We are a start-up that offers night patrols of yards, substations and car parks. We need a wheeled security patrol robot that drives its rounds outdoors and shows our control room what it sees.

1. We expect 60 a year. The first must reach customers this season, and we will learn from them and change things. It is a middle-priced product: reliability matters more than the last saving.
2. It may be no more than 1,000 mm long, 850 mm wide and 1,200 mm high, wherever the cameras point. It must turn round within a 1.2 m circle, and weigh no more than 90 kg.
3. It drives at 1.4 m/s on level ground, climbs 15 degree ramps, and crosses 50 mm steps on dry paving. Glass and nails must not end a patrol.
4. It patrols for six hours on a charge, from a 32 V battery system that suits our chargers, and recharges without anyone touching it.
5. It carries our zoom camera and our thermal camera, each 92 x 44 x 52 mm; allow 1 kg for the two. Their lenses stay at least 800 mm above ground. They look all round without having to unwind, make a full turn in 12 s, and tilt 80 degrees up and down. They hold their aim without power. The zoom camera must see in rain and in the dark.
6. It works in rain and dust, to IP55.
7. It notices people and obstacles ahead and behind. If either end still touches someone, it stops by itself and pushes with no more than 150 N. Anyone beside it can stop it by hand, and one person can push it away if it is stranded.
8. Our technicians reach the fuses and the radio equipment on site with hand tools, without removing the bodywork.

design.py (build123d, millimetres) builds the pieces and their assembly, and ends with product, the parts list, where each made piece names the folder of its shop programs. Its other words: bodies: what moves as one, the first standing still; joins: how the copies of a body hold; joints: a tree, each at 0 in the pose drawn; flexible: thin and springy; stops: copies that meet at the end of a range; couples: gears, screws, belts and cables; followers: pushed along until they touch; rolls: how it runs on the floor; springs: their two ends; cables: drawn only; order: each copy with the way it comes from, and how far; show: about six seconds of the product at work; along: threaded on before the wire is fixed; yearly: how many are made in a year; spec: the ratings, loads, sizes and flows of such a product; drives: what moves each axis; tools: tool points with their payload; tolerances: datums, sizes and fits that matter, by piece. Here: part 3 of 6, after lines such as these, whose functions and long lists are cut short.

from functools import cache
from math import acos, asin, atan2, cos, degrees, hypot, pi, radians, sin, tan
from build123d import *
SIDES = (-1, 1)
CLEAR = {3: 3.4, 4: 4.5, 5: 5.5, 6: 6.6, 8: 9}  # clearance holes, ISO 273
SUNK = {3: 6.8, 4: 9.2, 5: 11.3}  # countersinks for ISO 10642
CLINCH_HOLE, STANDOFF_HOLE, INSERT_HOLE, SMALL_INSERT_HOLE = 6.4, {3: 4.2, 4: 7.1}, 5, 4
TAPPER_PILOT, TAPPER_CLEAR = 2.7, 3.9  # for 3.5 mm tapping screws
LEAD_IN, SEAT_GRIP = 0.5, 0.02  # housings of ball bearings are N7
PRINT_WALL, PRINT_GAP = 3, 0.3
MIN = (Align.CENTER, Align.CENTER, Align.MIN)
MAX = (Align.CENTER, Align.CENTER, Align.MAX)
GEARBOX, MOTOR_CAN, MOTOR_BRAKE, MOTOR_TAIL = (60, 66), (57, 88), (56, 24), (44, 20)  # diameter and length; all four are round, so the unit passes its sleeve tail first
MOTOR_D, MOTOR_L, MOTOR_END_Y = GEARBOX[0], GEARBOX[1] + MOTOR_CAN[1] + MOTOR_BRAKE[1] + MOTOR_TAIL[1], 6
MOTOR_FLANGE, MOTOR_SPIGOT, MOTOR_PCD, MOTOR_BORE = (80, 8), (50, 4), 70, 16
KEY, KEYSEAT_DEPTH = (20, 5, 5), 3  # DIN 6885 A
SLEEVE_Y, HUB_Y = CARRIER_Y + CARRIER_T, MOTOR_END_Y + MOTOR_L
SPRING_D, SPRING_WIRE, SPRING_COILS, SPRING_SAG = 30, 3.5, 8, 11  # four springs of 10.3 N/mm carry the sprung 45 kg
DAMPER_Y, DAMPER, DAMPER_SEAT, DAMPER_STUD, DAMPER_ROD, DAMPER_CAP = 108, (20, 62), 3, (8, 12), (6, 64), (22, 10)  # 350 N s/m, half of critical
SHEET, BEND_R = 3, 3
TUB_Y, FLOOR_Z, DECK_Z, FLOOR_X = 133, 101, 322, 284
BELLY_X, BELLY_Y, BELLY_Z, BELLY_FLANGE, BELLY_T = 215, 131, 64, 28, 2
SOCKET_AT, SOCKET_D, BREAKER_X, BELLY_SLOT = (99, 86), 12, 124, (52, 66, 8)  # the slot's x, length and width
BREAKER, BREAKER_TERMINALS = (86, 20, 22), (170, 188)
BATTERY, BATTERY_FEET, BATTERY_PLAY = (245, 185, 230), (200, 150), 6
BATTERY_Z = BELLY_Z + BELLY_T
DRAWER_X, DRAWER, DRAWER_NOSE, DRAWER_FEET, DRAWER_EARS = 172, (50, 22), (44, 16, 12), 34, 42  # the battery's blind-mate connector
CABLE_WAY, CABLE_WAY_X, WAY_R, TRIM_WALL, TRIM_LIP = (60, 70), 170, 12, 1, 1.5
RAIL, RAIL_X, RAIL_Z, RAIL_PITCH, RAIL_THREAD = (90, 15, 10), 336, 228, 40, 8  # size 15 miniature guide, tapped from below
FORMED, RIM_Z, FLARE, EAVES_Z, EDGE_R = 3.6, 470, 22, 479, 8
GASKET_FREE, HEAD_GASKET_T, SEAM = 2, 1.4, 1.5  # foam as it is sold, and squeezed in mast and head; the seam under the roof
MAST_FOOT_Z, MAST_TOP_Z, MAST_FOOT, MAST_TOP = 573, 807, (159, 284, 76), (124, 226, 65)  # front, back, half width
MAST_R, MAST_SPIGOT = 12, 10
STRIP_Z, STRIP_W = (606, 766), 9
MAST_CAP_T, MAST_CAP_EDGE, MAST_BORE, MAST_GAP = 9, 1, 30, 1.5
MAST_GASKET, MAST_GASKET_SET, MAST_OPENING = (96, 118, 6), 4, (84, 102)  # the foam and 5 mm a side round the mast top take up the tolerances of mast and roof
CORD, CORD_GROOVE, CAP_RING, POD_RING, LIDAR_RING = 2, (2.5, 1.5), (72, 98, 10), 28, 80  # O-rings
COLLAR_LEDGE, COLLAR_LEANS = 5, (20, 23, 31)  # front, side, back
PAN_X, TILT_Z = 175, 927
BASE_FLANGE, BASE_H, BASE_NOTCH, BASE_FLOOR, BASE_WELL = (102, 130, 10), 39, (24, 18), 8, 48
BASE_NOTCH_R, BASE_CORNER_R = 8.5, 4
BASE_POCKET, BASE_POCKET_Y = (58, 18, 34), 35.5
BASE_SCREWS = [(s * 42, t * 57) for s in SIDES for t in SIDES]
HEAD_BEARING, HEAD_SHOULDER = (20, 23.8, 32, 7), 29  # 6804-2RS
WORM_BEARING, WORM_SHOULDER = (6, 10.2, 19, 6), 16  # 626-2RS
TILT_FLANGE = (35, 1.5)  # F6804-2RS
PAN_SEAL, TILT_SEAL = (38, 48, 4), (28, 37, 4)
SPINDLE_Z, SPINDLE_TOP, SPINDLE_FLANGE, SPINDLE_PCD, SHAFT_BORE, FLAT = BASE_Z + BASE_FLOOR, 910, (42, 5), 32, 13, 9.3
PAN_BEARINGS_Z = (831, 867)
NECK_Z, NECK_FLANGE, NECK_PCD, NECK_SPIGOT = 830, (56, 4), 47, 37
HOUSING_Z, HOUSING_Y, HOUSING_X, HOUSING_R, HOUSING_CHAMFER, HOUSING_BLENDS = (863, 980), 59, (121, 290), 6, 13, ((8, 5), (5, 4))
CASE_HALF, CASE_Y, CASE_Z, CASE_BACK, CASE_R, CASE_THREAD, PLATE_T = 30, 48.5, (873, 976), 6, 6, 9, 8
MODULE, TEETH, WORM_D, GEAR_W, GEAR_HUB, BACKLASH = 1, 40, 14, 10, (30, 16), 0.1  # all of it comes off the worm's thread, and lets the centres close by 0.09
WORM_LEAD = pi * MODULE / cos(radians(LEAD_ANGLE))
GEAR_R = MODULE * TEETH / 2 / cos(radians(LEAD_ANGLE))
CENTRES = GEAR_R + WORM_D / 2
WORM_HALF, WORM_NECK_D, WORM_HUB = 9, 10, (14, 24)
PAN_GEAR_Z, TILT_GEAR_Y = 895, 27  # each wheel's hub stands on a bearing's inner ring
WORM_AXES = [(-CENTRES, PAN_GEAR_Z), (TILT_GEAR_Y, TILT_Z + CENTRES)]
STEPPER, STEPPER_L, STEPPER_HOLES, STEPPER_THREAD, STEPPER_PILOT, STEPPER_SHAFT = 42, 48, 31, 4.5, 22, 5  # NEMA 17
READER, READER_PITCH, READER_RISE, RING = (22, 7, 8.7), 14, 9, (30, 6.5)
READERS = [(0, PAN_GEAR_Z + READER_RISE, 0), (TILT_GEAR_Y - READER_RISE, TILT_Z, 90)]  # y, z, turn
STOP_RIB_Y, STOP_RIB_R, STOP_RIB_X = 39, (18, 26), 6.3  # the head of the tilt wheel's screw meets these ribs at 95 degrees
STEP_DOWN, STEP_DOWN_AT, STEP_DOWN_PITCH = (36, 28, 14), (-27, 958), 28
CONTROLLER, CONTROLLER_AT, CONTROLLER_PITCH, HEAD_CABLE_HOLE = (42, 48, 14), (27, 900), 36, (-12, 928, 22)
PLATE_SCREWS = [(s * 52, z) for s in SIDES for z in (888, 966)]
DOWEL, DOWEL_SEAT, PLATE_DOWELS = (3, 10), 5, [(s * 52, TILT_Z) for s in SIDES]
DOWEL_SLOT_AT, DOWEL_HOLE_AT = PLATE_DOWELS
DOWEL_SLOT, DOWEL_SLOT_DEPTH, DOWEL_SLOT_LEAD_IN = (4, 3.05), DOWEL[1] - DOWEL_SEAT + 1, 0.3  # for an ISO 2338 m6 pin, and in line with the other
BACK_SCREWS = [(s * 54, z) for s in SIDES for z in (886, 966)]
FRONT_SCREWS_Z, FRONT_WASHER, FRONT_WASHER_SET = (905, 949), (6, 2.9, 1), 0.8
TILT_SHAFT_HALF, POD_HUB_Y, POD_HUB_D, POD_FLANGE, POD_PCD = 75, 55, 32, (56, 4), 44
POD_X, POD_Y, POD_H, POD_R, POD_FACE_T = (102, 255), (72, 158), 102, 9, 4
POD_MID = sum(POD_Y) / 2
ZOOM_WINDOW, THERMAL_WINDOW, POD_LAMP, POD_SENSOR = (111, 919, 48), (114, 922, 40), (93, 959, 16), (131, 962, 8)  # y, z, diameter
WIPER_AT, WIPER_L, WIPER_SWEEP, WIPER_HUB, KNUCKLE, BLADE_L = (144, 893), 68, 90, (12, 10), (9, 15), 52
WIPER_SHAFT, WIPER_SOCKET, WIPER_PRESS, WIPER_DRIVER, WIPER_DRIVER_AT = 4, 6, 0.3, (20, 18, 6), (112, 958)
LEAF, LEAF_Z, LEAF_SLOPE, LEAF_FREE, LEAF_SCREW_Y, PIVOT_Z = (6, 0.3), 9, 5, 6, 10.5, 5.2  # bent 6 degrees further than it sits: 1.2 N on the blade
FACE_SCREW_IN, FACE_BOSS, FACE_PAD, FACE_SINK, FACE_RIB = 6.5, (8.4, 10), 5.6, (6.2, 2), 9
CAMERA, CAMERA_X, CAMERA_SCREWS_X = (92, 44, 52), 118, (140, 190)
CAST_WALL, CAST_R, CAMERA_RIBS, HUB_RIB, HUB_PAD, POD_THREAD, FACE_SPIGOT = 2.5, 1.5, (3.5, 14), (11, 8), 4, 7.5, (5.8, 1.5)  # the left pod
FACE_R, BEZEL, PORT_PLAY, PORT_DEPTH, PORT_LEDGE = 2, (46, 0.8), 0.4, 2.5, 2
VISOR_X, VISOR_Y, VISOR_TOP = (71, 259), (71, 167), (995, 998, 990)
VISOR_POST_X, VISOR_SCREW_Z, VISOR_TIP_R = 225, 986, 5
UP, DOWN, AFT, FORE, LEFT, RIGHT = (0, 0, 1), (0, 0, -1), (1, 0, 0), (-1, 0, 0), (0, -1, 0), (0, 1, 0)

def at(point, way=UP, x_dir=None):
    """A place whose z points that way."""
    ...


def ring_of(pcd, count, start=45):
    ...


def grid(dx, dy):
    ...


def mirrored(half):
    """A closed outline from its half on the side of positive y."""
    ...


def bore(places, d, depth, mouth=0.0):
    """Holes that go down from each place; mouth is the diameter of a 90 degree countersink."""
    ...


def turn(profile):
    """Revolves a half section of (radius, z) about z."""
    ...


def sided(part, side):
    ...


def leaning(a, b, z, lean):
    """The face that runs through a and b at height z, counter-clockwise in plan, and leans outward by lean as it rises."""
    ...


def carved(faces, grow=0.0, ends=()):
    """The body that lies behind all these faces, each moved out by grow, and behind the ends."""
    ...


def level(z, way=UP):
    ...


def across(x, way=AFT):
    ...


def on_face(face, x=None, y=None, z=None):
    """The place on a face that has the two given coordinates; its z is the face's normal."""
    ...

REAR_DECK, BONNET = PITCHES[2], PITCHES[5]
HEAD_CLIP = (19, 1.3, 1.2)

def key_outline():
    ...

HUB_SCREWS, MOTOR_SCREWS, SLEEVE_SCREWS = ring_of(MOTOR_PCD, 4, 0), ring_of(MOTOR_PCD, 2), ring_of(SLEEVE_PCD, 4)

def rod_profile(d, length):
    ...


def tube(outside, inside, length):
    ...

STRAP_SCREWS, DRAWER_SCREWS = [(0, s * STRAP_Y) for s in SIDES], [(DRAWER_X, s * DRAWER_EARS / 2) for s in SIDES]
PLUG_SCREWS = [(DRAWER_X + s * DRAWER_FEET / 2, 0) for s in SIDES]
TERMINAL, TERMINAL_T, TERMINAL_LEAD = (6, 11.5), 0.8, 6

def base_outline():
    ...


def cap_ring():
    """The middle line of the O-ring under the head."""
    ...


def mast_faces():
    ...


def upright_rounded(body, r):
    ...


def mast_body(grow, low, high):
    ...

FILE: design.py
STRIP_AT = on_face(Plane(mast_faces()[0].origin, x_dir=(0, -1, 0), z_dir=mast_faces()[0].z_dir), y=0, z=sum(STRIP_Z) / 2)
STRIP_L = STRIP_Z[1] - STRIP_Z[0]


@cache
def make_mast_cover():
    with BuildPart() as cover:
        add(mast_body(0, MAST_FOOT_Z + HEAD_GASKET_T, MAST_TOP_Z - MAST_GAP))
        add(mast_body(-PRINT_WALL, MAST_FOOT_Z - 20, MAST_TOP_Z - MAST_GASKET_SET - PRINT_WALL), mode=Mode.SUBTRACT)
        for (length, width), r, depth in (((MAST_GASKET[0] + 0.6, MAST_GASKET[1] + 0.6), 12, MAST_GASKET_SET), (MAST_OPENING, 8, 12)):
            with BuildSketch(Plane((PAN_X, 0, MAST_TOP_Z))):
                RectangleRounded(length, width, r)
            extrude(amount=-depth, mode=Mode.SUBTRACT)
        with BuildSketch(Plane(STRIP_AT)):
            SlotOverall(STRIP_L + 0.3, STRIP_W + 0.3, rotation=90)
        extrude(amount=-PRINT_WALL, mode=Mode.SUBTRACT)
    return cover.part


@cache
def make_mast_gasket():
    with BuildPart() as gasket:
        with BuildSketch():
            RectangleRounded(*MAST_GASKET[:2], 12)
            RectangleRounded(*MAST_OPENING, 8, mode=Mode.SUBTRACT)
        extrude(amount=MAST_GASKET[2])
    return gasket.part


@cache
def make_collar_gasket():
    """Under the mast cover's foot.."""
    with BuildPart() as gasket:
        for grow, mode in ((0, Mode.ADD), (-PRINT_WALL, Mode.SUBTRACT)):
            foot = mast_body(grow, MAST_FOOT_Z, MAST_TOP_Z).faces().sort_by(Axis.Z)[0]
            extrude(foot.moved(Pos(0, 0, -MAST_FOOT_Z)), GASKET_FREE, dir=UP, mode=mode)
    return gasket.part


@cache
def make_light_guide():
    with BuildPart() as guide:
        with BuildSketch():
            SlotOverall(STRIP_L, STRIP_W, rotation=90)
        extrude(amount=PRINT_WALL)
    return guide.part


def collar_body(grow, high):
    front, back, half = MAST_FOOT[0] - COLLAR_LEDGE, MAST_FOOT[1] + COLLAR_LEDGE, MAST_FOOT[2] + COLLAR_LEDGE
    corners = [(front, half), (front, -half), (back, -half), (back, half)]
    leans = (*COLLAR_LEANS, COLLAR_LEANS[1])
    faces = [leaning(corners[k], corners[(k + 1) % 4], MAST_FOOT_Z, -leans[k]) for k in range(4)]
    return upright_rounded(carved(faces, grow, [level(EAVES_Z, DOWN), level(high)]), MAST_R + grow)


@cache
def make_mast_collar():
    with BuildPart() as collar:
        add(collar_body(0, MAST_FOOT_Z))
        add(collar_body(-PRINT_WALL - 1, MAST_FOOT_Z - 4), mode=Mode.SUBTRACT)
        add(mast_body(-PRINT_WALL - 0.5, MAST_FOOT_Z - 1, MAST_FOOT_Z + MAST_SPIGOT))
        add(mast_body(-2 * PRINT_WALL, MAST_FOOT_Z - 5, MAST_FOOT_Z + 2 * MAST_SPIGOT), mode=Mode.SUBTRACT)
        split(bisect_by=REAR_DECK)
    return collar.part


# ---------------------------------------------------------------- pan and tilt

def block_outline():
    """Flush with the flange, and notched for the four screws. Tilted pods and visors pan round its rounded corners."""
    with BuildSketch() as outline:
        Rectangle(BASE_FLANGE[0], BASE_FLANGE[1] - 2 * BASE_NOTCH[1])
        Rectangle(BASE_FLANGE[0] - 2 * BASE_NOTCH[0], BASE_FLANGE[1])
        fillet(outline.vertices().sort_by_distance((0, 0, 0))[4:], BASE_CORNER_R)
        fillet(outline.vertices().sort_by_distance((0, 0, 0))[:4], BASE_NOTCH_R)
    return outline.sketch


def base_pockets():
    with BuildSketch() as pockets:
        with Locations(*[(0, s * BASE_POCKET_Y) for s in SIDES]):
            RectangleRounded(*BASE_POCKET[:2], 6.5)
    return pockets.sketch


@cache
def make_head_base():
    with BuildPart() as base:
        extrude(base_outline(), BASE_FLANGE[2])
        extrude(block_outline(), BASE_H)
        extrude(base_pockets(), BASE_POCKET[2], mode=Mode.SUBTRACT)
        bore([(0, 0, BASE_H)], BASE_WELL, BASE_H - BASE_FLOOR, BASE_WELL + 2 * LEAD_IN)
        bore([(0, 0, BASE_FLOOR)], HEAD_BEARING[0], BASE_FLOOR)
        bore([at((*p, 0), DOWN) for p in ring_of(SPINDLE_PCD, 4)], CLEAR[4], BASE_FLOOR, SUNK[4])
        bore([(*p, BASE_FLANGE[2]) for p in BASE_SCREWS], CLEAR[5], BASE_FLANGE[2])
    return base.part


SEAT_20 = HEAD_BEARING[0] / 2 - 0.005  # g6: the 20 mm shafts slide into their bearings
SPINDLE_OUTSIDE = [(SEAT_20 - LEAD_IN, -5), (SEAT_20 - 0.02, LEAD_IN - 5), (SEAT_20 - 0.02, 0), (SPINDLE_FLANGE[0] / 2, 0), (SPINDLE_FLANGE[0] / 2, SPINDLE_FLANGE[1]), (11.75, SPINDLE_FLANGE[1]),
                   (11.75, PAN_BEARINGS_Z[0] - SPINDLE_Z), (SEAT_20, PAN_BEARINGS_Z[0] - SPINDLE_Z), (SEAT_20, SPINDLE_TOP - SPINDLE_Z - LEAD_IN), (SEAT_20 - LEAD_IN, SPINDLE_TOP - SPINDLE_Z)]
GEAR_SCREW_Z, PAN_CLIP_Z = -GEAR_W / 2 - GEAR_HUB[1] / 2, PAN_GEAR_Z + GEAR_W / 2 + RING[1]
FLAT_L = 8


def flat(z):
    """A flat for a set screw, toward -y."""
    with Locations((0, -FLAT, z)):
        Box(20, 5, FLAT_L, align=(Align.CENTER, Align.MAX, Align.CENTER), mode=Mode.SUBTRACT)


@cache
def make_pan_spindle():
    with BuildPart() as spindle:
        turn([(SHAFT_BORE / 2, -5), *SPINDLE_OUTSIDE, (SHAFT_BORE / 2, SPINDLE_TOP - SPINDLE_Z)])
        add(tube(30, HEAD_CLIP[0], HEAD_CLIP[1]).moved(Pos(0, 0, PAN_CLIP_Z - SPINDLE_Z)), mode=Mode.SUBTRACT)
        bore([(*p, SPINDLE_FLANGE[1]) for p in ring_of(SPINDLE_PCD, 4)], 4, SPINDLE_FLANGE[1])
        flat(PAN_GEAR_Z + GEAR_SCREW_Z - SPINDLE_Z)
    return spindle.part


NECK_L, NECK_FACE = PAN_BEARINGS_Z[1] + HEAD_BEARING[3] - 2 - NECK_Z + 1.5, HOUSING_Z[0] - NECK_Z
NECK_SHOULDERS = (PAN_BEARINGS_Z[0] + HEAD_BEARING[3] - NECK_Z, PAN_BEARINGS_Z[1] - NECK_Z)
NECK_OUTSIDE = [(PAN_SEAL[0] / 2 - LEAD_IN, 0), (PAN_SEAL[0] / 2, 1.5), (PAN_SEAL[0] / 2, NECK_FACE - NECK_FLANGE[1]), (NECK_FLANGE[0] / 2, NECK_FACE - NECK_FLANGE[1]), (NECK_FLANGE[0] / 2, NECK_FACE),
                (NECK_SPIGOT / 2 - 0.02, NECK_FACE), (NECK_SPIGOT / 2 - 0.02, NECK_L - LEAD_IN), (NECK_SPIGOT / 2 - LEAD_IN, NECK_L)]
HEAD_SEAT, WORM_SEAT = HEAD_BEARING[2] - SEAT_GRIP, WORM_BEARING[2] - SEAT_GRIP / 2
NECK_MOUTH = lambda end, shoulder, way: [(HEAD_SEAT / 2 + 0.3, end), (HEAD_SEAT / 2, end + way * LEAD_IN), (HEAD_SEAT / 2, shoulder), (HEAD_SHOULDER / 2, shoulder)]
NECK_INSIDE = NECK_MOUTH(NECK_L, NECK_SHOULDERS[1], -1) + NECK_MOUTH(0, NECK_SHOULDERS[0], 1)[::-1]


@cache
def make_neck():
    with BuildPart() as neck:
        turn(NECK_OUTSIDE + NECK_INSIDE)
        bore([(*p, NECK_FACE) for p in ring_of(NECK_PCD, 4)], CLEAR[3], NECK_FLANGE[1])
    return neck.part


SPACER = (23.5, HEAD_BEARING[0] + 0.3, PAN_BEARINGS_Z[1] - PAN_BEARINGS_Z[0] - HEAD_BEARING[3])  # between the pan bearings' inner rings


def make_bearing_spacer():
    return tube(*SPACER)


def housing_outline(less=0.0):
    """The centre housing from the front, in y and z."""
    low, high = HOUSING_Z
    with BuildSketch() as outline:
        Polygon(*[(y, z) for z, y in mirrored([(low, HOUSING_Y - HOUSING_CHAMFER), (low + HOUSING_CHAMFER, HOUSING_Y), (high, HOUSING_Y)])[::-1]], align=None)
        fillet(outline.vertices(), HOUSING_R)
        if less:
            offset(amount=-less)
    return outline.sketch


def case_pocket():
    with BuildSketch() as pocket:
        with Locations((0, sum(CASE_Z) / 2)):
            RectangleRounded(2 * CASE_Y, CASE_Z[1] - CASE_Z[0], CASE_R + 0.2)
    return pocket.sketch


def case_floor():
    """The pocket's deep part: two ribs stay standing on the right wall, as the tilt axis's stops."""
    with BuildSketch() as floor:
        add(case_pocket())
        with Locations(*[(STOP_RIB_Y, TILT_Z + s * sum(STOP_RIB_R) / 2) for s in SIDES]):
            Rectangle(CASE_Y, STOP_RIB_R[1] - STOP_RIB_R[0], align=(Align.MIN, Align.CENTER), mode=Mode.SUBTRACT)
        fillet([v for v in floor.vertices() if abs(v.X - CASE_Y) < 0.01 and abs(v.Y - TILT_Z) < STOP_RIB_R[1] + 1], CASE_R + 0.2)
    return floor.sketch


def reader_holes():
    return [(y + s * READER_PITCH / 2 * cos(radians(a)), z + s * READER_PITCH / 2 * sin(radians(a))) for y, z, a in READERS for s in SIDES]


CONTROLLER_HOLES = [(CONTROLLER_AT[0], CONTROLLER_AT[1] + s * CONTROLLER_PITCH / 2) for s in SIDES]
STEP_DOWN_HOLES = [(STEP_DOWN_AT[0] + s * STEP_DOWN_PITCH / 2, STEP_DOWN_AT[1]) for s in SIDES]
STEPPER_SCREWS = [(y + u, z + v) for y, z in WORM_AXES for u, v in grid(STEPPER_HOLES, STEPPER_HOLES)]
TILT_BEARING_Y = POD_HUB_Y - HEAD_BEARING[3]
TILT_COUNTERBORE = HOUSING_Y - POD_HUB_Y + TILT_FLANGE[1]

@cache
def make_gear_case():
    """The middle of the centre housing. It lies on its front here: x is the robot's y, y is its z, and z points aft from the pan axis."""
    back = lambda points: [(*p, CASE_HALF) for p in points]
    cheeks = [at((s * HOUSING_Y, TILT_Z, 0), (s, 0, 0)) for s in SIDES]
    under = lambda x, z: at((x, HOUSING_Z[0], z), (0, -1, 0))
    with BuildPart() as case:
        extrude(housing_outline(), CASE_HALF, both=True)
        extrude(case_pocket().moved(Pos(0, 0, -CASE_HALF)), CASE_HALF + STOP_RIB_X, mode=Mode.SUBTRACT)
        extrude(case_floor(), CASE_HALF - CASE_BACK, mode=Mode.SUBTRACT)
        bore(back(WORM_AXES), STEPPER_PILOT, CASE_BACK, STEPPER_PILOT + 2 * LEAD_IN)
        bore(back(STEPPER_SCREWS), CLEAR[3], CASE_BACK)
        bore(back(reader_holes() + CONTROLLER_HOLES + STEP_DOWN_HOLES), 3, CASE_BACK)
        bore(back([HEAD_CABLE_HOLE[:2]]), HEAD_CABLE_HOLE[2], CASE_BACK, HEAD_CABLE_HOLE[2] + 2 * LEAD_IN)
        bore(back(BACK_SCREWS) + [at((*p, -CASE_HALF), DOWN) for p in PLATE_SCREWS], 3, CASE_THREAD)
        bore([at((*p, -CASE_HALF), DOWN) for p in PLATE_DOWELS], DOWEL[0], DOWEL_SEAT + 1, DOWEL[0] + 0.6)
        bore(cheeks, TILT_SEAL[1], TILT_COUNTERBORE, TILT_SEAL[1] + 2 * LEAD_IN)
        bore([p * Pos(0, 0, -TILT_COUNTERBORE) for p in cheeks], HEAD_SEAT, HOUSING_Y - CASE_Y, HEAD_SEAT + 0.6)
        bore([under(0, 0)], NECK_SPIGOT, CASE_Z[0] - HOUSING_Z[0], NECK_SPIGOT + 2 * LEAD_IN)
        bore([under(*p) for p in ring_of(NECK_PCD, 4)], 3, CASE_Z[0] - HOUSING_Z[0])
    return case.part


PLATE_THREADS = [at((s * (HOUSING_Y - PRINT_WALL - PRINT_GAP), z, PLATE_T / 2), (s, 0, 0)) for s in SIDES for z in FRONT_SCREWS_Z]


def plate_outline():
    return housing_outline(PRINT_WALL + PRINT_GAP)


def dowel_slot():
    with BuildSketch() as slot:
        with Locations(DOWEL_SLOT_AT):
            SlotOverall(*DOWEL_SLOT)
    return slot.sketch


@cache
def make_bearing_plate():
    """Closes the gear case, and carries the worms' free ends. One dowel places it by a reamed hole."""
    with BuildPart() as plate:
        extrude(plate_outline(), PLATE_T)
        extrude(dowel_slot().moved(Pos(0, 0, PLATE_T)), -DOWEL_SLOT_DEPTH, mode=Mode.SUBTRACT)
        chamfer(plate.edges(Select.LAST).group_by(Axis.Z)[-1], DOWEL_SLOT_LEAD_IN)
        bore([(*p, PLATE_T) for p in WORM_AXES], WORM_SEAT, WORM_BEARING[3], WORM_SEAT + 2 * LEAD_IN)
        bore([(*DOWEL_HOLE_AT, PLATE_T)], DOWEL[0], PLATE_T, DOWEL[0] + 0.6)
        bore([(*p, PLATE_T) for p in WORM_AXES], WORM_SHOULDER, PLATE_T)
        bore([(*p, PLATE_T) for p in PLATE_SCREWS], CLEAR[3], PLATE_T)
        bore(PLATE_THREADS, 3, CASE_THREAD)
    return plate.part


def housing_body(grow, ends):
    """The whole centre housing: blunt and rounded in front, tapered and chamfered behind."""
    (front, back), (low, high), case = HOUSING_X, HOUSING_Z, PAN_X + CASE_HALF
    side = [(front, low + 13), (front + 14, low), (back - 14, low), (back, high - 32), (back, high - 25), (back - 27, high), (front, high)]
    above = mirrored([(front, HOUSING_Y), (case + 4, HOUSING_Y), (back, HOUSING_Y - 11)])
    with BuildPart() as body:
        extrude(Plane.YZ * housing_outline(-grow), back + 1)
        for plane, corners, (nose, stern) in zip((Plane.XZ, Plane.XY.offset(TILT_Z)), (side, above), HOUSING_BLENDS):
            with BuildSketch(plane) as view:
                Polygon(*corners, align=None)
                fillet([v for v in view.vertices() if v.X < PAN_X], nose)
                fillet([v for v in view.vertices() if v.X > back - 30], stern)
                if grow:
                    offset(amount=grow)
            extrude(amount=2 * HOUSING_Y, both=True, mode=Mode.INTERSECT)
        add(carved([], ends=ends), mode=Mode.INTERSECT)
    return body.part


FRONT_SCREWS = [at((PAN_X - CASE_HALF - PLATE_T / 2, s * HOUSING_Y, z), (0, s, 0)) for s in SIDES for z in FRONT_SCREWS_Z]
BACK_FEET = [at((PAN_X + CASE_HALF, y, z), AFT) for y, z in BACK_SCREWS]
BACK_FIXINGS = [p * Pos(0, 0, 5) for p in BACK_FEET]
BACK_BOSS, BACK_PAD = 10.6, 5.6  # the pads stand on the gear case and set the gasket's squeeze


@cache
def make_head_gasket(ears):
    with BuildPart() as gasket:
        with BuildSketch():
            add(housing_outline())
            add(housing_outline(PRINT_WALL), mode=Mode.SUBTRACT)
            if ears:
                with Locations(*BACK_SCREWS):
                    Circle(BACK_BOSS / 2 - 0.5)
                    Circle(BACK_PAD / 2, mode=Mode.SUBTRACT)
        extrude(amount=GASKET_FREE)
    return gasket.part


@cache
def make_head_front():
    with BuildPart() as cover:
        add(housing_body(0, [across(PAN_X - CASE_HALF - HEAD_GASKET_T)]))
        add(housing_body(-PRINT_WALL, [across(PAN_X)]), mode=Mode.SUBTRACT)
        bore(FRONT_SCREWS, CLEAR[3], PRINT_WALL)
    return cover.part


@cache
def make_head_back():
    seam = across(PAN_X + CASE_HALF + HEAD_GASKET_T, FORE)
    with BuildPart() as cover:
        add(housing_body(0, [seam]))
        add(housing_body(-PRINT_WALL, [across(PAN_X, FORE)]), mode=Mode.SUBTRACT)
        with BuildPart():
            with Locations(*BACK_FEET):
                Cylinder(BACK_BOSS / 2, 100, align=MIN)
            add(housing_body(-0.5, [seam]), mode=Mode.INTERSECT)
        with Locations(*BACK_FEET):
            Cylinder(BACK_PAD / 2, HEAD_GASKET_T, align=MIN)
        bore([p * Pos(0, 0, 100) for p in BACK_FIXINGS], 6.4, 100)
        bore(BACK_FIXINGS, CLEAR[3], 5)
    return cover.part


WORM_TIP, WORM_ROOT = WORM_D / 2 + MODULE, WORM_D / 2 - 1.25 * MODULE
WORM_GAP = WORM_LEAD / 2 - 2 * 1.25 * MODULE * tan(radians(20)) + BACKLASH  # width of the groove's floor
WORM_JOURNAL = WORM_BEARING[0] / 2 - 0.005
WORM_OUTSIDE = [(WORM_JOURNAL - 0.3, -CASE_HALF - 6), (WORM_JOURNAL, -CASE_HALF - 5.7), (WORM_JOURNAL, -CASE_HALF), (4, -CASE_HALF), (WORM_NECK_D / 2, -CASE_HALF + 2), (WORM_NECK_D / 2, -WORM_HALF),
                (WORM_TIP, -WORM_HALF), (WORM_TIP, WORM_HALF), (WORM_NECK_D / 2, WORM_HALF), (WORM_NECK_D / 2, WORM_HUB[0]), (WORM_D / 2, WORM_HUB[0]), (WORM_D / 2, WORM_HUB[1] - LEAD_IN), (WORM_D / 2 - LEAD_IN, WORM_HUB[1])]
WORM_SCREW_Z, WORM_BORE_L = sum(WORM_HUB) / 2, 14


@cache
def make_worm():
    """Single start, right hand."""
    wide = WORM_GAP / 2 + (WORM_TIP + 0.2 - WORM_ROOT) * tan(radians(20))
    with BuildPart() as groove:
        with BuildLine():
            lap = Helix(WORM_LEAD, WORM_LEAD, WORM_D / 2)
        with BuildSketch(Plane.XZ):
            Polygon((WORM_ROOT, -WORM_GAP / 2), (WORM_TIP + 0.2, -wide), (WORM_TIP + 0.2, wide), (WORM_ROOT, WORM_GAP / 2), align=None)
        sweep(path=lap, is_frenet=True)
    with BuildPart() as worm:
        turn([(0, WORM_OUTSIDE[0][1]), *WORM_OUTSIDE, (0, WORM_HUB[1])])
        for k in range(-4, 4):
            add(groove.part.moved(Pos(0, 0, k * WORM_LEAD)), mode=Mode.SUBTRACT)
        bore([(0, 0, WORM_HUB[1])], STEPPER_SHAFT, WORM_BORE_L)
        bore([at((0, -WORM_D / 2, WORM_SCREW_Z), (0, -1, 0))], 3, WORM_D / 2)
    return worm.part


GEAR_FOOT, GEAR_RIM = -GEAR_W / 2 - GEAR_HUB[1], GEAR_R + 1.5 * MODULE
GEAR_HUB_PROFILE = [(11.75, GEAR_FOOT), (11.75, GEAR_FOOT + 3), (GEAR_HUB[0] / 2, GEAR_FOOT + 3), (GEAR_HUB[0] / 2, -GEAR_W / 2)]


def tooth_gap(z):
    """What a thread of full thickness sweeps out of the wheel at this height, so that worm and wheel touch along a line."""
    reach = ((WORM_TIP + 0.25 * MODULE) ** 2 - z ** 2) ** 0.5
    half = lambda u: WORM_LEAD / 4 - (hypot(u, z) - WORM_D / 2) * tan(radians(20))

    def flank(side, r):
        depths = [CENTRES - r + (reach - CENTRES + r) * k / 40 for k in range(1, 41)]
        rolled = [(acos((CENTRES - u) / r), half(u) + side * WORM_LEAD * atan2(z, u) / 2 / pi) for u in depths]
        return side * max(abs(a - r * sin(a) / GEAR_R) + width / GEAR_R for a, width in rolled)

    root, top, polar = CENTRES - reach, GEAR_RIM + 0.1, lambda r, a: (r * cos(a), r * sin(a))
    with BuildSketch(Plane.XY.offset(z)) as gap:
        with BuildLine():
            flanks = [ThreePointArc(polar(root, flank(s, root + 0.2)), *[polar(r, flank(s, r)) for r in ((root + top) / 2, top)]) for s in SIDES]
            for end in (0, 1):
                Line(flanks[0] @ end, flanks[1] @ end)
        make_face()
    return gap.sketch.face()


@cache
def make_worm_wheel():
    """A throated wheel, as it is sold.."""
    with BuildPart() as gap:
        loft([tooth_gap(k * (GEAR_W / 4 + 0.05)) for k in range(-2, 3)])
    with BuildPart() as wheel:
        turn([(0, GEAR_FOOT), *GEAR_HUB_PROFILE, (GEAR_RIM, -GEAR_W / 2), (GEAR_RIM, GEAR_W / 2), (0, GEAR_W / 2)])
        Torus(CENTRES, WORM_D / 2 - MODULE, mode=Mode.SUBTRACT)
        add([gap.solid().moved(Rot(0, 0, (k + 0.5) * 360 / TEETH)) for k in range(TEETH)], clean=False, mode=Mode.SUBTRACT)
        bore([(0, 0, GEAR_W / 2), at((0, 0, GEAR_FOOT), DOWN)], HEAD_BEARING[0], GEAR_HUB[1], HEAD_BEARING[0] + 2 * LEAD_IN)
        bore([at((0, -GEAR_HUB[0] / 2, GEAR_SCREW_Z), (0, -1, 0))], 5, GEAR_HUB[0] / 2)
    return wheel.part


POD_SCREW_Y = 63.5
TILT_FLATS = (-POD_SCREW_Y, TILT_GEAR_Y - GEAR_SCREW_Z, POD_SCREW_Y)
SHAFT_WINDOW = (-14, 28, 9)  # where the camera cables enter: middle, length, width


def shaft_window():
    with BuildSketch(Plane.YZ) as window:
        with Locations((0, SHAFT_WINDOW[0])):
            SlotOverall(*SHAFT_WINDOW[1:], rotation=90)
    return window.sketch


@cache
def make_tilt_shaft():
    with BuildPart() as shaft:
        turn([(SHAFT_BORE / 2, -TILT_SHAFT_HALF), *[(r, z - TILT_SHAFT_HALF) for r, z in rod_profile(2 * SEAT_20, 2 * TILT_SHAFT_HALF)], (SHAFT_BORE / 2, TILT_SHAFT_HALF)])
        for z in TILT_FLATS:
            flat(z)
        extrude(shaft_window(), HEAD_BEARING[0], mode=Mode.SUBTRACT)
    return shaft.part


POD_HUB_L = POD_Y[0] - POD_HUB_Y
POD_HUB_OUTSIDE = [(11.75, 0), (11.75, 0.4), (TILT_SEAL[0] / 2 - 0.3, 0.4), (TILT_SEAL[0] / 2, 1), (TILT_SEAL[0] / 2, 4.5), (POD_HUB_D / 2, 4.5), (POD_HUB_D / 2, POD_HUB_L - POD_FLANGE[1]),
                   (POD_FLANGE[0] / 2, POD_HUB_L - POD_FLANGE[1]), (POD_FLANGE[0] / 2, POD_HUB_L)]
POD_HUB_INSIDE = [(HEAD_BEARING[0] / 2 + LEAD_IN, 0), (HEAD_BEARING[0] / 2, LEAD_IN), (HEAD_BEARING[0] / 2, POD_HUB_L)]


@cache
def make_pod_hub():
    with BuildPart() as hub:
        turn(POD_HUB_INSIDE[::-1] + POD_HUB_OUTSIDE)
        bore([(*p, POD_HUB_L) for p in ring_of(POD_PCD, 4)], CLEAR[4], POD_FLANGE[1])
        bore([at((0, -POD_HUB_D / 2, POD_SCREW_Y - POD_HUB_Y), (0, -1, 0))], 4, POD_HUB_D / 2)
    return hub.part


# ---------------------------------------------------------------- camera pods, drawn on the right (+y); the left ones are mirrored

POD_Z = (TILT_Z - POD_H / 2, TILT_Z + POD_H / 2)
POD_SEAM = POD_X[0] + POD_FACE_T
FACE_SCREWS = [(POD_MID + u, TILT_Z + v) for u, v in grid(POD_Y[1] - POD_Y[0] - 2 * FACE_SCREW_IN, POD_H - 2 * FACE_SCREW_IN)]  # y, z
POD_MOUTH = POD_SEAM + HEAD_GASKET_T
VISOR_LUG_X, POD_BORE, WIPER_HOLE = POD_SEAM + 4, HEAD_BEARING[0] + 0.3, WIPER_SHAFT + 1


def pod_outline(less=0.0):
    with BuildSketch() as outline:
        with Locations((POD_MID, TILT_Z)):
            RectangleRounded(POD_Y[1] - POD_Y[0] - 2 * less, POD_H - 2 * less, POD_R - less)
    return outline.sketch


def pod_body(less, front):
    with BuildPart() as body:
        extrude(Plane.YZ.offset(front) * pod_outline(less), POD_X[1] - less - front)
        fillet(body.faces().sort_by(Axis.X)[-1].edges(), POD_R - 1 - less)
    return body.part


def lens_axis(side):
    return THERMAL_WINDOW if side > 0 else ZOOM_WINDOW


POD_SIDE = at((PAN_X, POD_Y[0], TILT_Z), LEFT, AFT)
POD_GROOVE_D, VISOR_PILOTS = POD_RING + 2 * CORD_GROOVE[0] + 0.4, [at((VISOR_LUG_X, POD_MID, VISOR_SCREW_Z), FORE), at((VISOR_POST_X, POD_MID, POD_Z[1]))]
HUB_FIXINGS, FACE_FIXINGS, PILOT_L = [POD_SIDE * Pos(*p) for p in ring_of(POD_PCD, 4)], [at((POD_MOUTH, *p), FORE) for p in FACE_SCREWS], 10


def visor_lug():
    with Locations((VISOR_LUG_X, POD_MID, POD_Z[1] - 1)):
        Box(13, 8, 14, align=(Align.MIN, Align.CENTER, Align.MIN))


def pod_holes(side):
    """For the shaft and its O-ring, the camera's screws and the visor's."""
    bore([POD_SIDE], POD_BORE, 9)
    with Locations(POD_SIDE * Pos(0, 0, -CORD_GROOVE[1])):
        add(tube(POD_GROOVE_D, POD_RING, CORD_GROOVE[1]), mode=Mode.SUBTRACT)
    bore([at((x, lens_axis(side)[0], POD_Z[0]), DOWN) for x in CAMERA_SCREWS_X], CLEAR[3], 30)
    bore(VISOR_PILOTS, TAPPER_PILOT, PILOT_L)


@cache
def make_right_pod():
    """Printed: the thermal camera's 3 W warm it by 13 K."""
    y, z, _ = THERMAL_WINDOW
    with BuildPart() as pod:
        add(pod_body(0, POD_MOUTH))
        add(pod_body(PRINT_WALL, POD_SEAM - 1), mode=Mode.SUBTRACT)
        with Locations(POD_SIDE):
            Cylinder(POD_FLANGE[0] / 2, 9, align=MAX)
        with Locations(*[(x, y, POD_Z[0] + 1) for x in CAMERA_SCREWS_X]):
            Cylinder(11, z - CAMERA[2] / 2 - POD_Z[0] - 1, align=MIN)
        with Locations(*FACE_FIXINGS):
            Cylinder(FACE_BOSS[0] / 2, FACE_BOSS[1], align=MAX)
        with Locations((VISOR_POST_X, POD_MID, POD_Z[1] - 1)):
            Cylinder(5, PILOT_L + 1, align=MAX)
        visor_lug()
        pod_holes(1)
        bore(HUB_FIXINGS, INSERT_HOLE, POD_THREAD)
        bore(FACE_FIXINGS, SMALL_INSERT_HOLE, POD_THREAD)
    return pod.part


def pod_room(stage):
    """The hollow's section: at the mouth (0), from the hub's ribs on (1), and from the visor's rib on (2).."""
    y, z, _ = ZOOM_WINDOW
    corner = 2 * FACE_SCREW_IN + FACE_BOSS[0]
    with BuildSketch() as room:
        add(pod_outline(CAST_WALL))
        with Locations((POD_MID, TILT_Z)), GridLocations(POD_Y[1] - POD_Y[0], POD_H, 2, 2):
            RectangleRounded(corner, corner, FACE_BOSS[0] / 2, mode=Mode.SUBTRACT)
        with Locations((y, z - CAMERA[2] / 2)), GridLocations(CAMERA_RIBS[1], 0, 2, 1):
            Rectangle(CAMERA_RIBS[0], POD_H / 2, align=(Align.CENTER, Align.MAX), mode=Mode.SUBTRACT)
        if stage > 0:
            with Locations((POD_Y[0], TILT_Z)):
                Rectangle(2 * HUB_PAD, POD_GROOVE_D, mode=Mode.SUBTRACT)
            with Locations(*[(POD_Y[0], p.position.Z) for p in HUB_FIXINGS[::2]]):
                RectangleRounded(2 * HUB_RIB[0], HUB_RIB[1], CAST_R, mode=Mode.SUBTRACT)
        if stage > 1:
            with Locations((POD_MID, POD_Z[1])):
                RectangleRounded(7, 2 * (PILOT_L + CAST_WALL), CAST_R, mode=Mode.SUBTRACT)
        offset(amount=-CAST_R)
        offset(amount=CAST_R)
    return room.sketch


def pod_casting(mouth=POD_MOUTH):
    """Every rib runs on to the back wall, so that the core draws out of the mouth.."""
    stations = (POD_X[0], PAN_X - POD_PCD / 2, VISOR_POST_X - 4, POD_X[1])
    with BuildPart() as core:
        for stage, (start, end) in enumerate(zip(stations, stations[1:])):
            extrude(Plane.YZ.offset(start) * pod_room(stage), end - start, dir=AFT)
        add(pod_body(CAST_WALL, POD_X[0]), mode=Mode.INTERSECT)
    with BuildPart() as casting:
        add(pod_body(0, mouth))
        add(core.part, mode=Mode.SUBTRACT)
        visor_lug()
    return casting.part


@cache
def make_left_pod():
    """Cast in aluminium: the zoom camera stands on two ribs, in heat paste, and the whole skin sheds the 7 W of camera and lamp at 12 K over the air."""
    with BuildPart() as pod:
        add(pod_casting())
        pod_holes(-1)
        bore(HUB_FIXINGS, 4, POD_THREAD)
        bore(FACE_FIXINGS, 3, POD_THREAD)
        bore(FACE_FIXINGS, *FACE_SPIGOT)
    return sided(pod.part, -1)


def face_ports(side):
    return [THERMAL_WINDOW] if side > 0 else [ZOOM_WINDOW, POD_LAMP, POD_SENSOR]


@cache
def make_pod_face(side):
    """The left one is aluminium: it is the lamp's heat sink, and its four pads enter the pod as pilots and pass the heat on."""
    front, pad = lambda y, z: at((POD_X[0], y, z), FORE), HEAD_GASKET_T + FACE_SPIGOT[1] * (side < 0)
    with BuildPart() as face:
        extrude(Plane.YZ.offset(POD_X[0]) * pod_outline(), POD_FACE_T)
        fillet(face.faces().sort_by(Axis.X)[0].edges(), FACE_R)
        if side > 0:
            with BuildSketch(Plane.YZ.offset(POD_SEAM)):  # a rib that guides the face and keeps it flat between its screws
                add(pod_outline(PRINT_WALL + PRINT_GAP) - pod_outline(PRINT_WALL + 2))
                with Locations(*FACE_SCREWS):
                    Circle(FACE_BOSS[0] / 2 + 1.5, mode=Mode.SUBTRACT)
            extrude(amount=FACE_RIB)
            with Locations(front(*THERMAL_WINDOW[:2])):
                add(tube(BEZEL[0], THERMAL_WINDOW[2] + PORT_PLAY, BEZEL[1]))
        else:
            bore([front(*WIPER_AT)], WIPER_HOLE, POD_FACE_T)
        with Locations(*[at((POD_SEAM, *p), AFT) for p in FACE_SCREWS]):
            Cylinder(FACE_PAD / 2, pad, align=MIN)  # these pads set the gasket's squeeze
        bore([front(*p) for p in FACE_SCREWS], *FACE_SINK)
        bore([front(*p) for p in FACE_SCREWS], CLEAR[3], POD_FACE_T + pad)
        for y, z, d in face_ports(side):
            bore([front(y, z)], d + PORT_PLAY, PORT_DEPTH)
            bore([front(y, z)], d - 2 * PORT_LEDGE, POD_FACE_T)
    return sided(face.part, side)


@cache
def make_pod_gasket():
    with BuildPart() as gasket:
        with BuildSketch():
            add(pod_outline() - pod_outline(PRINT_WALL))
            with Locations(*FACE_SCREWS):
                Circle(FACE_BOSS[0] / 2 + 0.5)
                Circle(FACE_PAD / 2, mode=Mode.SUBTRACT)
        extrude(amount=GASKET_FREE)
    return gasket.part


def visor_body(less):
    front, back = VISOR_X[0] - less, VISOR_X[1] - less
    with BuildPart() as body:
        with BuildSketch(Plane.XZ.offset(-VISOR_Y[0] + less)):
            with BuildLine():
                crown = ThreePointArc((front, VISOR_TOP[0] - less), (130, VISOR_TOP[1] - less), (back, VISOR_TOP[2] - less))
                Polyline(crown @ 1, (back, POD_Z[0] - less), (front, POD_Z[0] - less), crown @ 0)
            make_face()
        extrude(amount=VISOR_Y[1] - VISOR_Y[0], dir=(0, 1, 0))
        outer = body.faces().sort_by(Axis.Y)[-1].edges()
        fillet([outer.sort_by(Axis.Z)[-1], outer.sort_by(Axis.X)[-1], body.edges().filter_by(Axis.Y).group_by(Axis.X)[-1].sort_by(Axis.Z)[-1]], 8 - less)
    return body.part


@cache
def make_visor(side):
    with BuildPart() as visor:
        add(visor_body(0))
        add(visor_body(PRINT_WALL), mode=Mode.SUBTRACT)
        with BuildPart():
            with BuildSketch(Plane.YZ.offset(VISOR_LUG_X)) as rib:
                with Locations((POD_Y[0], POD_Z[1] + 1)):
                    Rectangle(VISOR_Y[1] - POD_Y[0], 25, align=(Align.MIN, Align.MIN))
                fillet(rib.vertices().sort_by_distance((0, 0, 0))[0], 8)
            extrude(amount=-5)
            with Locations((VISOR_POST_X, POD_MID, POD_Z[1])):
                Cylinder(6.5, 25, align=MIN)
            add(visor_body(1), mode=Mode.INTERSECT)
        with BuildSketch(Plane.XZ) as waste:
            with BuildLine():
                hem = Spline((VISOR_X[0] + 3, 895), (125, 910), (185, 924), (240, 930))
                nose = ThreePointArc(hem @ 0, (VISOR_X[0] + 0.2, 940), (VISOR_X[0] + 1.5, 1000))
                Polyline(hem @ 1, (252, 941), (270, 941), (270, 860), (60, 860), (60, 1000), nose @ 1)
            make_face()
            fillet(waste.vertices().sort_by_distance(hem @ 0)[0], VISOR_TIP_R)
        extrude(amount=200, both=True, mode=Mode.SUBTRACT)
        bore([at((VISOR_LUG_X - 5, POD_MID, VISOR_SCREW_Z), FORE)], TAPPER_CLEAR, 5)
        bore([(VISOR_POST_X, POD_MID, POD_Z[1] + 24)], 7.5, 20)
        bore([(VISOR_POST_X, POD_MID, POD_Z[1] + 4)], TAPPER_CLEAR, 4)
    return sided(visor.part, side)


# The wiper's z is its shaft, pointing forward; its y runs up the arm.
PIVOT = (WIPER_L - BLADE_L / 2, PIVOT_Z)
EYE_R = DOWEL[0] / 2 + 0.05 + LEAF[1] / 2


@cache
def make_wiper_hub():
    """Bonded on the shaft's flat; the arm lies in the groove of its knuckle."""
    with BuildPart() as hub:
        Cylinder(WIPER_HUB[0] / 2, WIPER_HUB[1], align=MIN)
        chamfer(hub.faces().sort_by(Axis.Z)[-1].edges(), 1)
        with Locations((0, 0, 1)):
            Box(*KNUCKLE, WIPER_HUB[1] - 1, align=(Align.CENTER, Align.MIN, Align.MIN))
        with Locations((0, WIPER_HUB[0] / 2, LEAF_Z)):
            Box(LEAF[0] + PRINT_GAP, KNUCKLE[1], 2, align=(Align.CENTER, Align.MIN, Align.MIN), mode=Mode.SUBTRACT)
        bore([(0, LEAF_SCREW_Y, LEAF_Z)], SMALL_INSERT_HOLE, 7)
        with BuildSketch():
            Circle(WIPER_SHAFT / 2 + 0.15)
            with Locations((WIPER_SHAFT / 2 - 0.35, 0)):
                Rectangle(2, WIPER_SHAFT, align=(Align.MIN, Align.CENTER), mode=Mode.SUBTRACT)
        extrude(amount=WIPER_SOCKET, mode=Mode.SUBTRACT)
    return hub.part


@cache
def make_wiper_arm():
    """A leaf spring; the eye at its tip holds the pin on which the blade rocks."""
    slope, z = radians(LEAF_SLOPE), LEAF_Z + LEAF[1] / 2
    tip = Vector(PIVOT) + Vector(sin(slope), cos(slope)) * EYE_R
    with BuildPart() as arm:
        with BuildSketch(Plane.YZ):
            with BuildLine():
                leaf = FilletPolyline((WIPER_HUB[0] / 2 + 0.5, z), (tip.X - (z - tip.Y) / tan(slope), z), tip, radius=5)
                JernArc(tip, leaf % 1, EYE_R, -280)
            trace(line_width=LEAF[1])
        extrude(amount=LEAF[0] / 2, both=True)
        bore([(0, LEAF_SCREW_Y, z + 1)], CLEAR[3], 2)
    return arm.part


# ---------------------------------------------------------------- bought parts, to their catalogue sizes

HEADS = {  # diameter and height of the head, by thread
    "ISO4762": {3: (5.5, 3), 4: (7, 4), 5: (8.5, 5), 6: (10, 6), 8: (13, 8)}, "ISO7380": {3: (5.7, 1.65), 4: (7.6, 2.2), 5: (9.5, 2.75), 6: (10.5, 3.3)},
    "ISO10642": {3: (6.7, 1.86), 4: (8.96, 2.48), 5: (11.2, 3.1)}, "TAPPING": {3.5: (6.6, 2.9)}, "ISO4026": {3: (0, 0), 4: (0, 0), 5: (0, 0)},
}


RADIAL = lambda r, z: at((0, -r, z), LEFT)


@cache
def make_screw(name):
    kind, size = name.split()
    d, length = (float(v) for v in size.lstrip("M").split("x"))
    (wide, high), r = HEADS[kind][d], d / 2
    tip = [(0.1 * d, -length), (r, 0.8 * d - length)] if kind == "TAPPING" else [(0.38 * d, -length), (r, 0.12 * d - length)]
    head = {"ISO4762": [(r, 0), (wide / 2, 0), (wide / 2, 0.9 * high), (0.45 * wide, high)], "ISO10642": [(r, -high), (wide / 2, 0)], "ISO4026": [(r, 0)]}.get(
        kind, [(r, 0), (wide / 2, 0), (wide / 2, 0.2 * high), (0.43 * wide, 0.6 * high), (0.27 * wide, high)])
    with BuildPart() as screw:
        turn([(0, -length), *tip, *head, (0, head[-1][1])])
        with BuildSketch(Plane.XY.offset(head[-1][1])):
            RegularPolygon(0.36 * d if wide else 0.27 * d, 6)
        extrude(amount=-0.4 * d, mode=Mode.SUBTRACT)
    return screw.part


@cache
def make_nut(flats, d, height):
    with BuildPart() as nut:
        with BuildSketch():
            RegularPolygon(flats / 2, 6, major_radius=False)
            Circle(d / 2, mode=Mode.SUBTRACT)
        extrude(amount=height)
    return nut.part


@cache
def make_clinch_nut():
    with BuildPart() as nut:
        turn([(2.5, -0.9), (CLINCH_HOLE / 2, -0.9), (CLINCH_HOLE / 2, 0), (4.35, 0), (4.35, 2), (2.5, 2)])
    return nut.part


@cache
def make_insert(d=4, hole=INSERT_HOLE):
    with BuildPart() as insert:
        turn([(d / 2, -6), (hole / 2, -6), (hole / 2, 0), (d / 2, 0)])
    return insert.part


@cache
def make_dowel():
    with BuildPart() as pin:
        Cylinder(DOWEL[0] / 2, DOWEL[1], align=MIN)
        chamfer(pin.edges().filter_by(GeomType.CIRCLE), 0.3)
    return pin.part


@cache
def make_ring(plain, eased, width):
    """A bearing ring; the edges of its seat are eased."""
    ease = 0.3 if plain > eased else -0.3
    with BuildPart() as ring:
        turn([(plain / 2, 0), (eased / 2 + ease, 0), (eased / 2, 0.3), (eased / 2, width - 0.3), (eased / 2 + ease, width), (plain / 2, width)])
    return ring.part


def inner_ring(size):
    return make_ring(size[1], size[0], size[3])


def outer_ring(size):
    return make_ring(size[1] + 0.3, size[2], size[3])


@cache
def make_flanged_ring():
    with BuildPart() as ring:
        add(outer_ring(HEAD_BEARING))
        with Locations((0, 0, HEAD_BEARING[3] - TILT_FLANGE[1])):
            add(tube(TILT_FLANGE[0], HEAD_SHOULDER, TILT_FLANGE[1]))
    return ring.part


def make_seal(size):
    return tube(size[1], size[0], size[2])


@cache
def make_circlip(size):
    with BuildPart() as clip:
        add(tube(size[0] + 5.4, size[0], size[2]))
        with Locations(*[(size[0] / 2 + 2.2, s * 3.6, 0) for s in SIDES]):
            Cylinder(2.2, size[2], align=MIN)
            Cylinder(1, size[2], align=MIN, mode=Mode.SUBTRACT)
        Box(size[0], 3, 2 * size[2], align=(Align.MIN, Align.CENTER, Align.MIN), mode=Mode.SUBTRACT)
    return clip.part


@cache
def make_o_ring(bore_d):
    with BuildPart() as ring:
        Torus((bore_d + CORD) / 2, CORD / 2)
    return ring.part


@cache
def make_cap_ring():
    """As it lies in its groove."""
    with BuildPart() as ring:
        with BuildSketch(Plane.XZ) as section:
            with Locations((CAP_RING[0] / 2, 0)):
                Circle(CORD / 2)
        sweep(section.sketch, cap_ring().wire())
    return ring.part


@cache
def make_edge_trim(length, width, r, t):
    """A rubber channel round an opening in a sheet that lies from z = 0 to t."""
    with BuildPart() as trim:
        for grow, low, high, mode in ((TRIM_LIP, -TRIM_WALL, 0, Mode.ADD), (0, 0, t, Mode.ADD), (TRIM_LIP, t, t + TRIM_WALL, Mode.ADD), (-TRIM_WALL, -TRIM_WALL, t + TRIM_WALL, Mode.SUBTRACT)):
            with BuildSketch(Plane.XY.offset(low)):
                RectangleRounded(length + 2 * grow, width + 2 * grow, r + grow) if r else Circle(length / 2 + grow)
            extrude(amount=high - low, mode=mode)
    return trim.part


@cache
def make_ring_terminal():
    with BuildPart() as terminal:
        with BuildSketch():
            SlotCenterPoint((0, (TERMINAL[0] - TERMINAL[1]) / 2), (0, 0), TERMINAL[0])
            Circle(1.6, mode=Mode.SUBTRACT)
        extrude(amount=TERMINAL_T)
    return terminal.part


def make_encoder_ring():
    return tube(RING[0], HEAD_BEARING[0] + 0.1, RING[1])


@cache
def make_key():
    with BuildPart() as key:
        extrude(key_outline(), KEY[2])
    return key.part


def sockets(places, d=12, high=6):
    """Keyed round sockets for the leads' plugs."""
    with Locations(*places):
        Cylinder(d / 2, high, align=MIN)
    with Locations(*[Pos(p) * Pos(0, d / 2, 0) if isinstance(p, tuple) else p * Pos(0, d / 2, 0) for p in places]):
        Box(d / 5, d / 5, high, align=MIN)


MOTOR_SOCKET_Y, MOTOR_SOCKET_R, OUTPUT_D, OUTPUT_L = MOTOR_END_Y + MOTOR_TAIL[1] / 2, 28, 30, 26


@cache
def make_gear_motor():
    """From the flange inward: planetary box, the motor's round can, its brake, and the encoder's cap."""
    box, can, brake, cap = MOTOR_D / 2 - 0.04, MOTOR_CAN[0] / 2, MOTOR_BRAKE[0] / 2, MOTOR_TAIL[0] / 2
    spigot, (flange, thick), can_end = MOTOR_SPIGOT[0] / 2 - 0.02, MOTOR_FLANGE, -GEARBOX[1] - MOTOR_CAN[1]
    with BuildPart() as motor:
        turn([(0, -MOTOR_L), (cap, -MOTOR_L), (cap, MOTOR_TAIL[1] - MOTOR_L), (brake, MOTOR_TAIL[1] - MOTOR_L), (brake, can_end), (can, can_end), (can, -GEARBOX[1]), (box, 2 - GEARBOX[1]), (box, -thick),
              (flange / 2, -thick), (flange / 2, 0), (spigot, 0), (spigot, MOTOR_SPIGOT[1]), (0, MOTOR_SPIGOT[1])])
        bore([(0, 0, MOTOR_SPIGOT[1])], OUTPUT_D + 0.2, OUTPUT_L + MOTOR_SPIGOT[1])
        bore(HUB_SCREWS, CLEAR[5], thick)
        bore(ring_of(MOTOR_PCD, 4), 5, thick)
        sockets([at((0, MOTOR_SOCKET_R - 8, MOTOR_SOCKET_Y - HUB_Y), (0, 1, 0))], 14, 8)
    return motor.part


@cache
def make_motor_output():
    with BuildPart() as output:
        add(tube(OUTPUT_D, MOTOR_BORE, OUTPUT_L + 4))
        Box(MOTOR_BORE / 2 + KEY[2] - KEYSEAT_DEPTH + 0.3, KEY[1], OUTPUT_L + 4, align=(Align.MIN, Align.CENTER, Align.MIN), mode=Mode.SUBTRACT)
    return output.part


@cache
def make_damper():
    """The body, with its stud and the spring's seat."""
    (d, high), (stud, depth) = DAMPER, DAMPER_STUD
    with BuildPart() as body:
        turn([(0, -depth), (stud / 2, -depth), (stud / 2, 0), (SPRING_D / 2, 0), (SPRING_D / 2, DAMPER_SEAT), (d / 2, DAMPER_SEAT), (d / 2, high - 1), (d / 2 - 1, high), (0, high)])
        bore([(0, 0, high)], DAMPER_ROD[0] + 0.1, high - DAMPER_SEAT)
    return body.part


@cache
def make_damper_rod():
    """It hangs from z = 0; its cap centres the spring."""
    (d, length), (wide, high) = DAMPER_ROD, DAMPER_CAP
    with BuildPart() as rod:
        turn([(0, -high - length), (d / 2, -high - length), (d / 2, -high), (wide / 2, -high), (wide / 2, -1), (wide / 2 - 1, 0), (0, 0)])
        bore([(0, 0, 0)], 5, high - 1)
    return rod.part


BATTERY_SOCKETS = (-40, 42, -65)  # y of power, of dock and data, and of the charger, low on its aft face

SOCKET_H = SOCKET_AT[1] - BATTERY_Z


@cache
def make_battery():
    with BuildPart() as pack:
        Box(*BATTERY, align=MIN)
        fillet(pack.edges().filter_by(Axis.Z), 8)
        chamfer(pack.faces().sort_by(Axis.Z)[-1].edges(), 6)
        bore([at((*p, 0), DOWN) for p in grid(*BATTERY_FEET)], 5, 10)
        sockets([at((BATTERY[0] / 2, y, SOCKET_H), AFT, RIGHT) for y in BATTERY_SOCKETS], 16)
    return pack.part


@cache
def make_breaker():
    """Its sealed knob stands out of the belly pan's wall at z = 0."""
    with BuildPart() as breaker:
        with Locations((-SOCKET_D, 0, -BELLY_T)):
            Box(*BREAKER, align=(Align.MIN, Align.CENTER, Align.MAX))
        turn([(0, -BELLY_T), (SOCKET_D / 2, -BELLY_T), (SOCKET_D / 2, 7), (4.5, 8), (4.5, 14), (0, 14)])
        sockets([at((x - BREAKER_X, 0, -BELLY_T - BREAKER[2]), DOWN) for x in BREAKER_TERMINALS], 14, 5)
    return breaker.part


PLUG_PORTS, DRAWER_BODY, DRAWER_PORTS, DRAWER_WAYS = (BREAKER_TERMINALS[1] - DRAWER_X, -10), (52, 26, 14), [(-16, 0), (0, 6)], (-8, 0, 8)


@cache
def make_drawer_plug():
    """Stands on the belly pan; its tapered nose finds the socket as the pan is raised."""
    high = FLOOR_Z - BATTERY_Z - 1
    with BuildPart() as body:
        Box(*DRAWER, high, align=MIN)
        with Locations((0, 0, high)):
            Box(*DRAWER_NOSE, align=MIN)
        chamfer(body.faces().sort_by(Axis.Z)[-1].edges(), 3)
        sockets([at((x, s * DRAWER[1] / 2, SOCKET_H), (0, s, 0), AFT) for x, s in zip(PLUG_PORTS, SIDES)], 14, 5)
        bore([at((x - DRAWER_X, y, 0), DOWN) for x, y in PLUG_SCREWS], 5, 10)
    return body.part


@cache
def make_drawer_socket():
    with BuildPart() as body:
        Box(DRAWER_BODY[0], DRAWER_EARS + 12, SHEET, align=MIN)
        Box(*DRAWER_BODY, align=MIN)
        Box(DRAWER_NOSE[0] + 0.4, DRAWER_NOSE[1] + 0.4, DRAWER_NOSE[2] - SHEET, align=MIN, mode=Mode.SUBTRACT)
        bore([(x - DRAWER_X, y, SHEET) for x, y in DRAWER_SCREWS], CLEAR[5], SHEET)
        for p, d in zip(DRAWER_PORTS, (14, 7)):
            sockets([(*p, DRAWER_BODY[2])], d, 4)
        sockets([at((DRAWER_BODY[0] / 2, y, 8), AFT, RIGHT) for y in DRAWER_WAYS], 6, 3)
    return body.part


@cache
def make_bumper_rail():
    with BuildPart() as rail:
        Box(*RAIL, align=MIN)
        with Locations(*[at((0, s * RAIL[1] / 2, RAIL[2] - 3), AFT) for s in SIDES]):
            Cylinder(1.2, RAIL[0], mode=Mode.SUBTRACT)
        bore([at((k * RAIL_PITCH, 0, 0), DOWN) for k in (-1, 0, 1)], 4, RAIL_THREAD)
    return rail.part
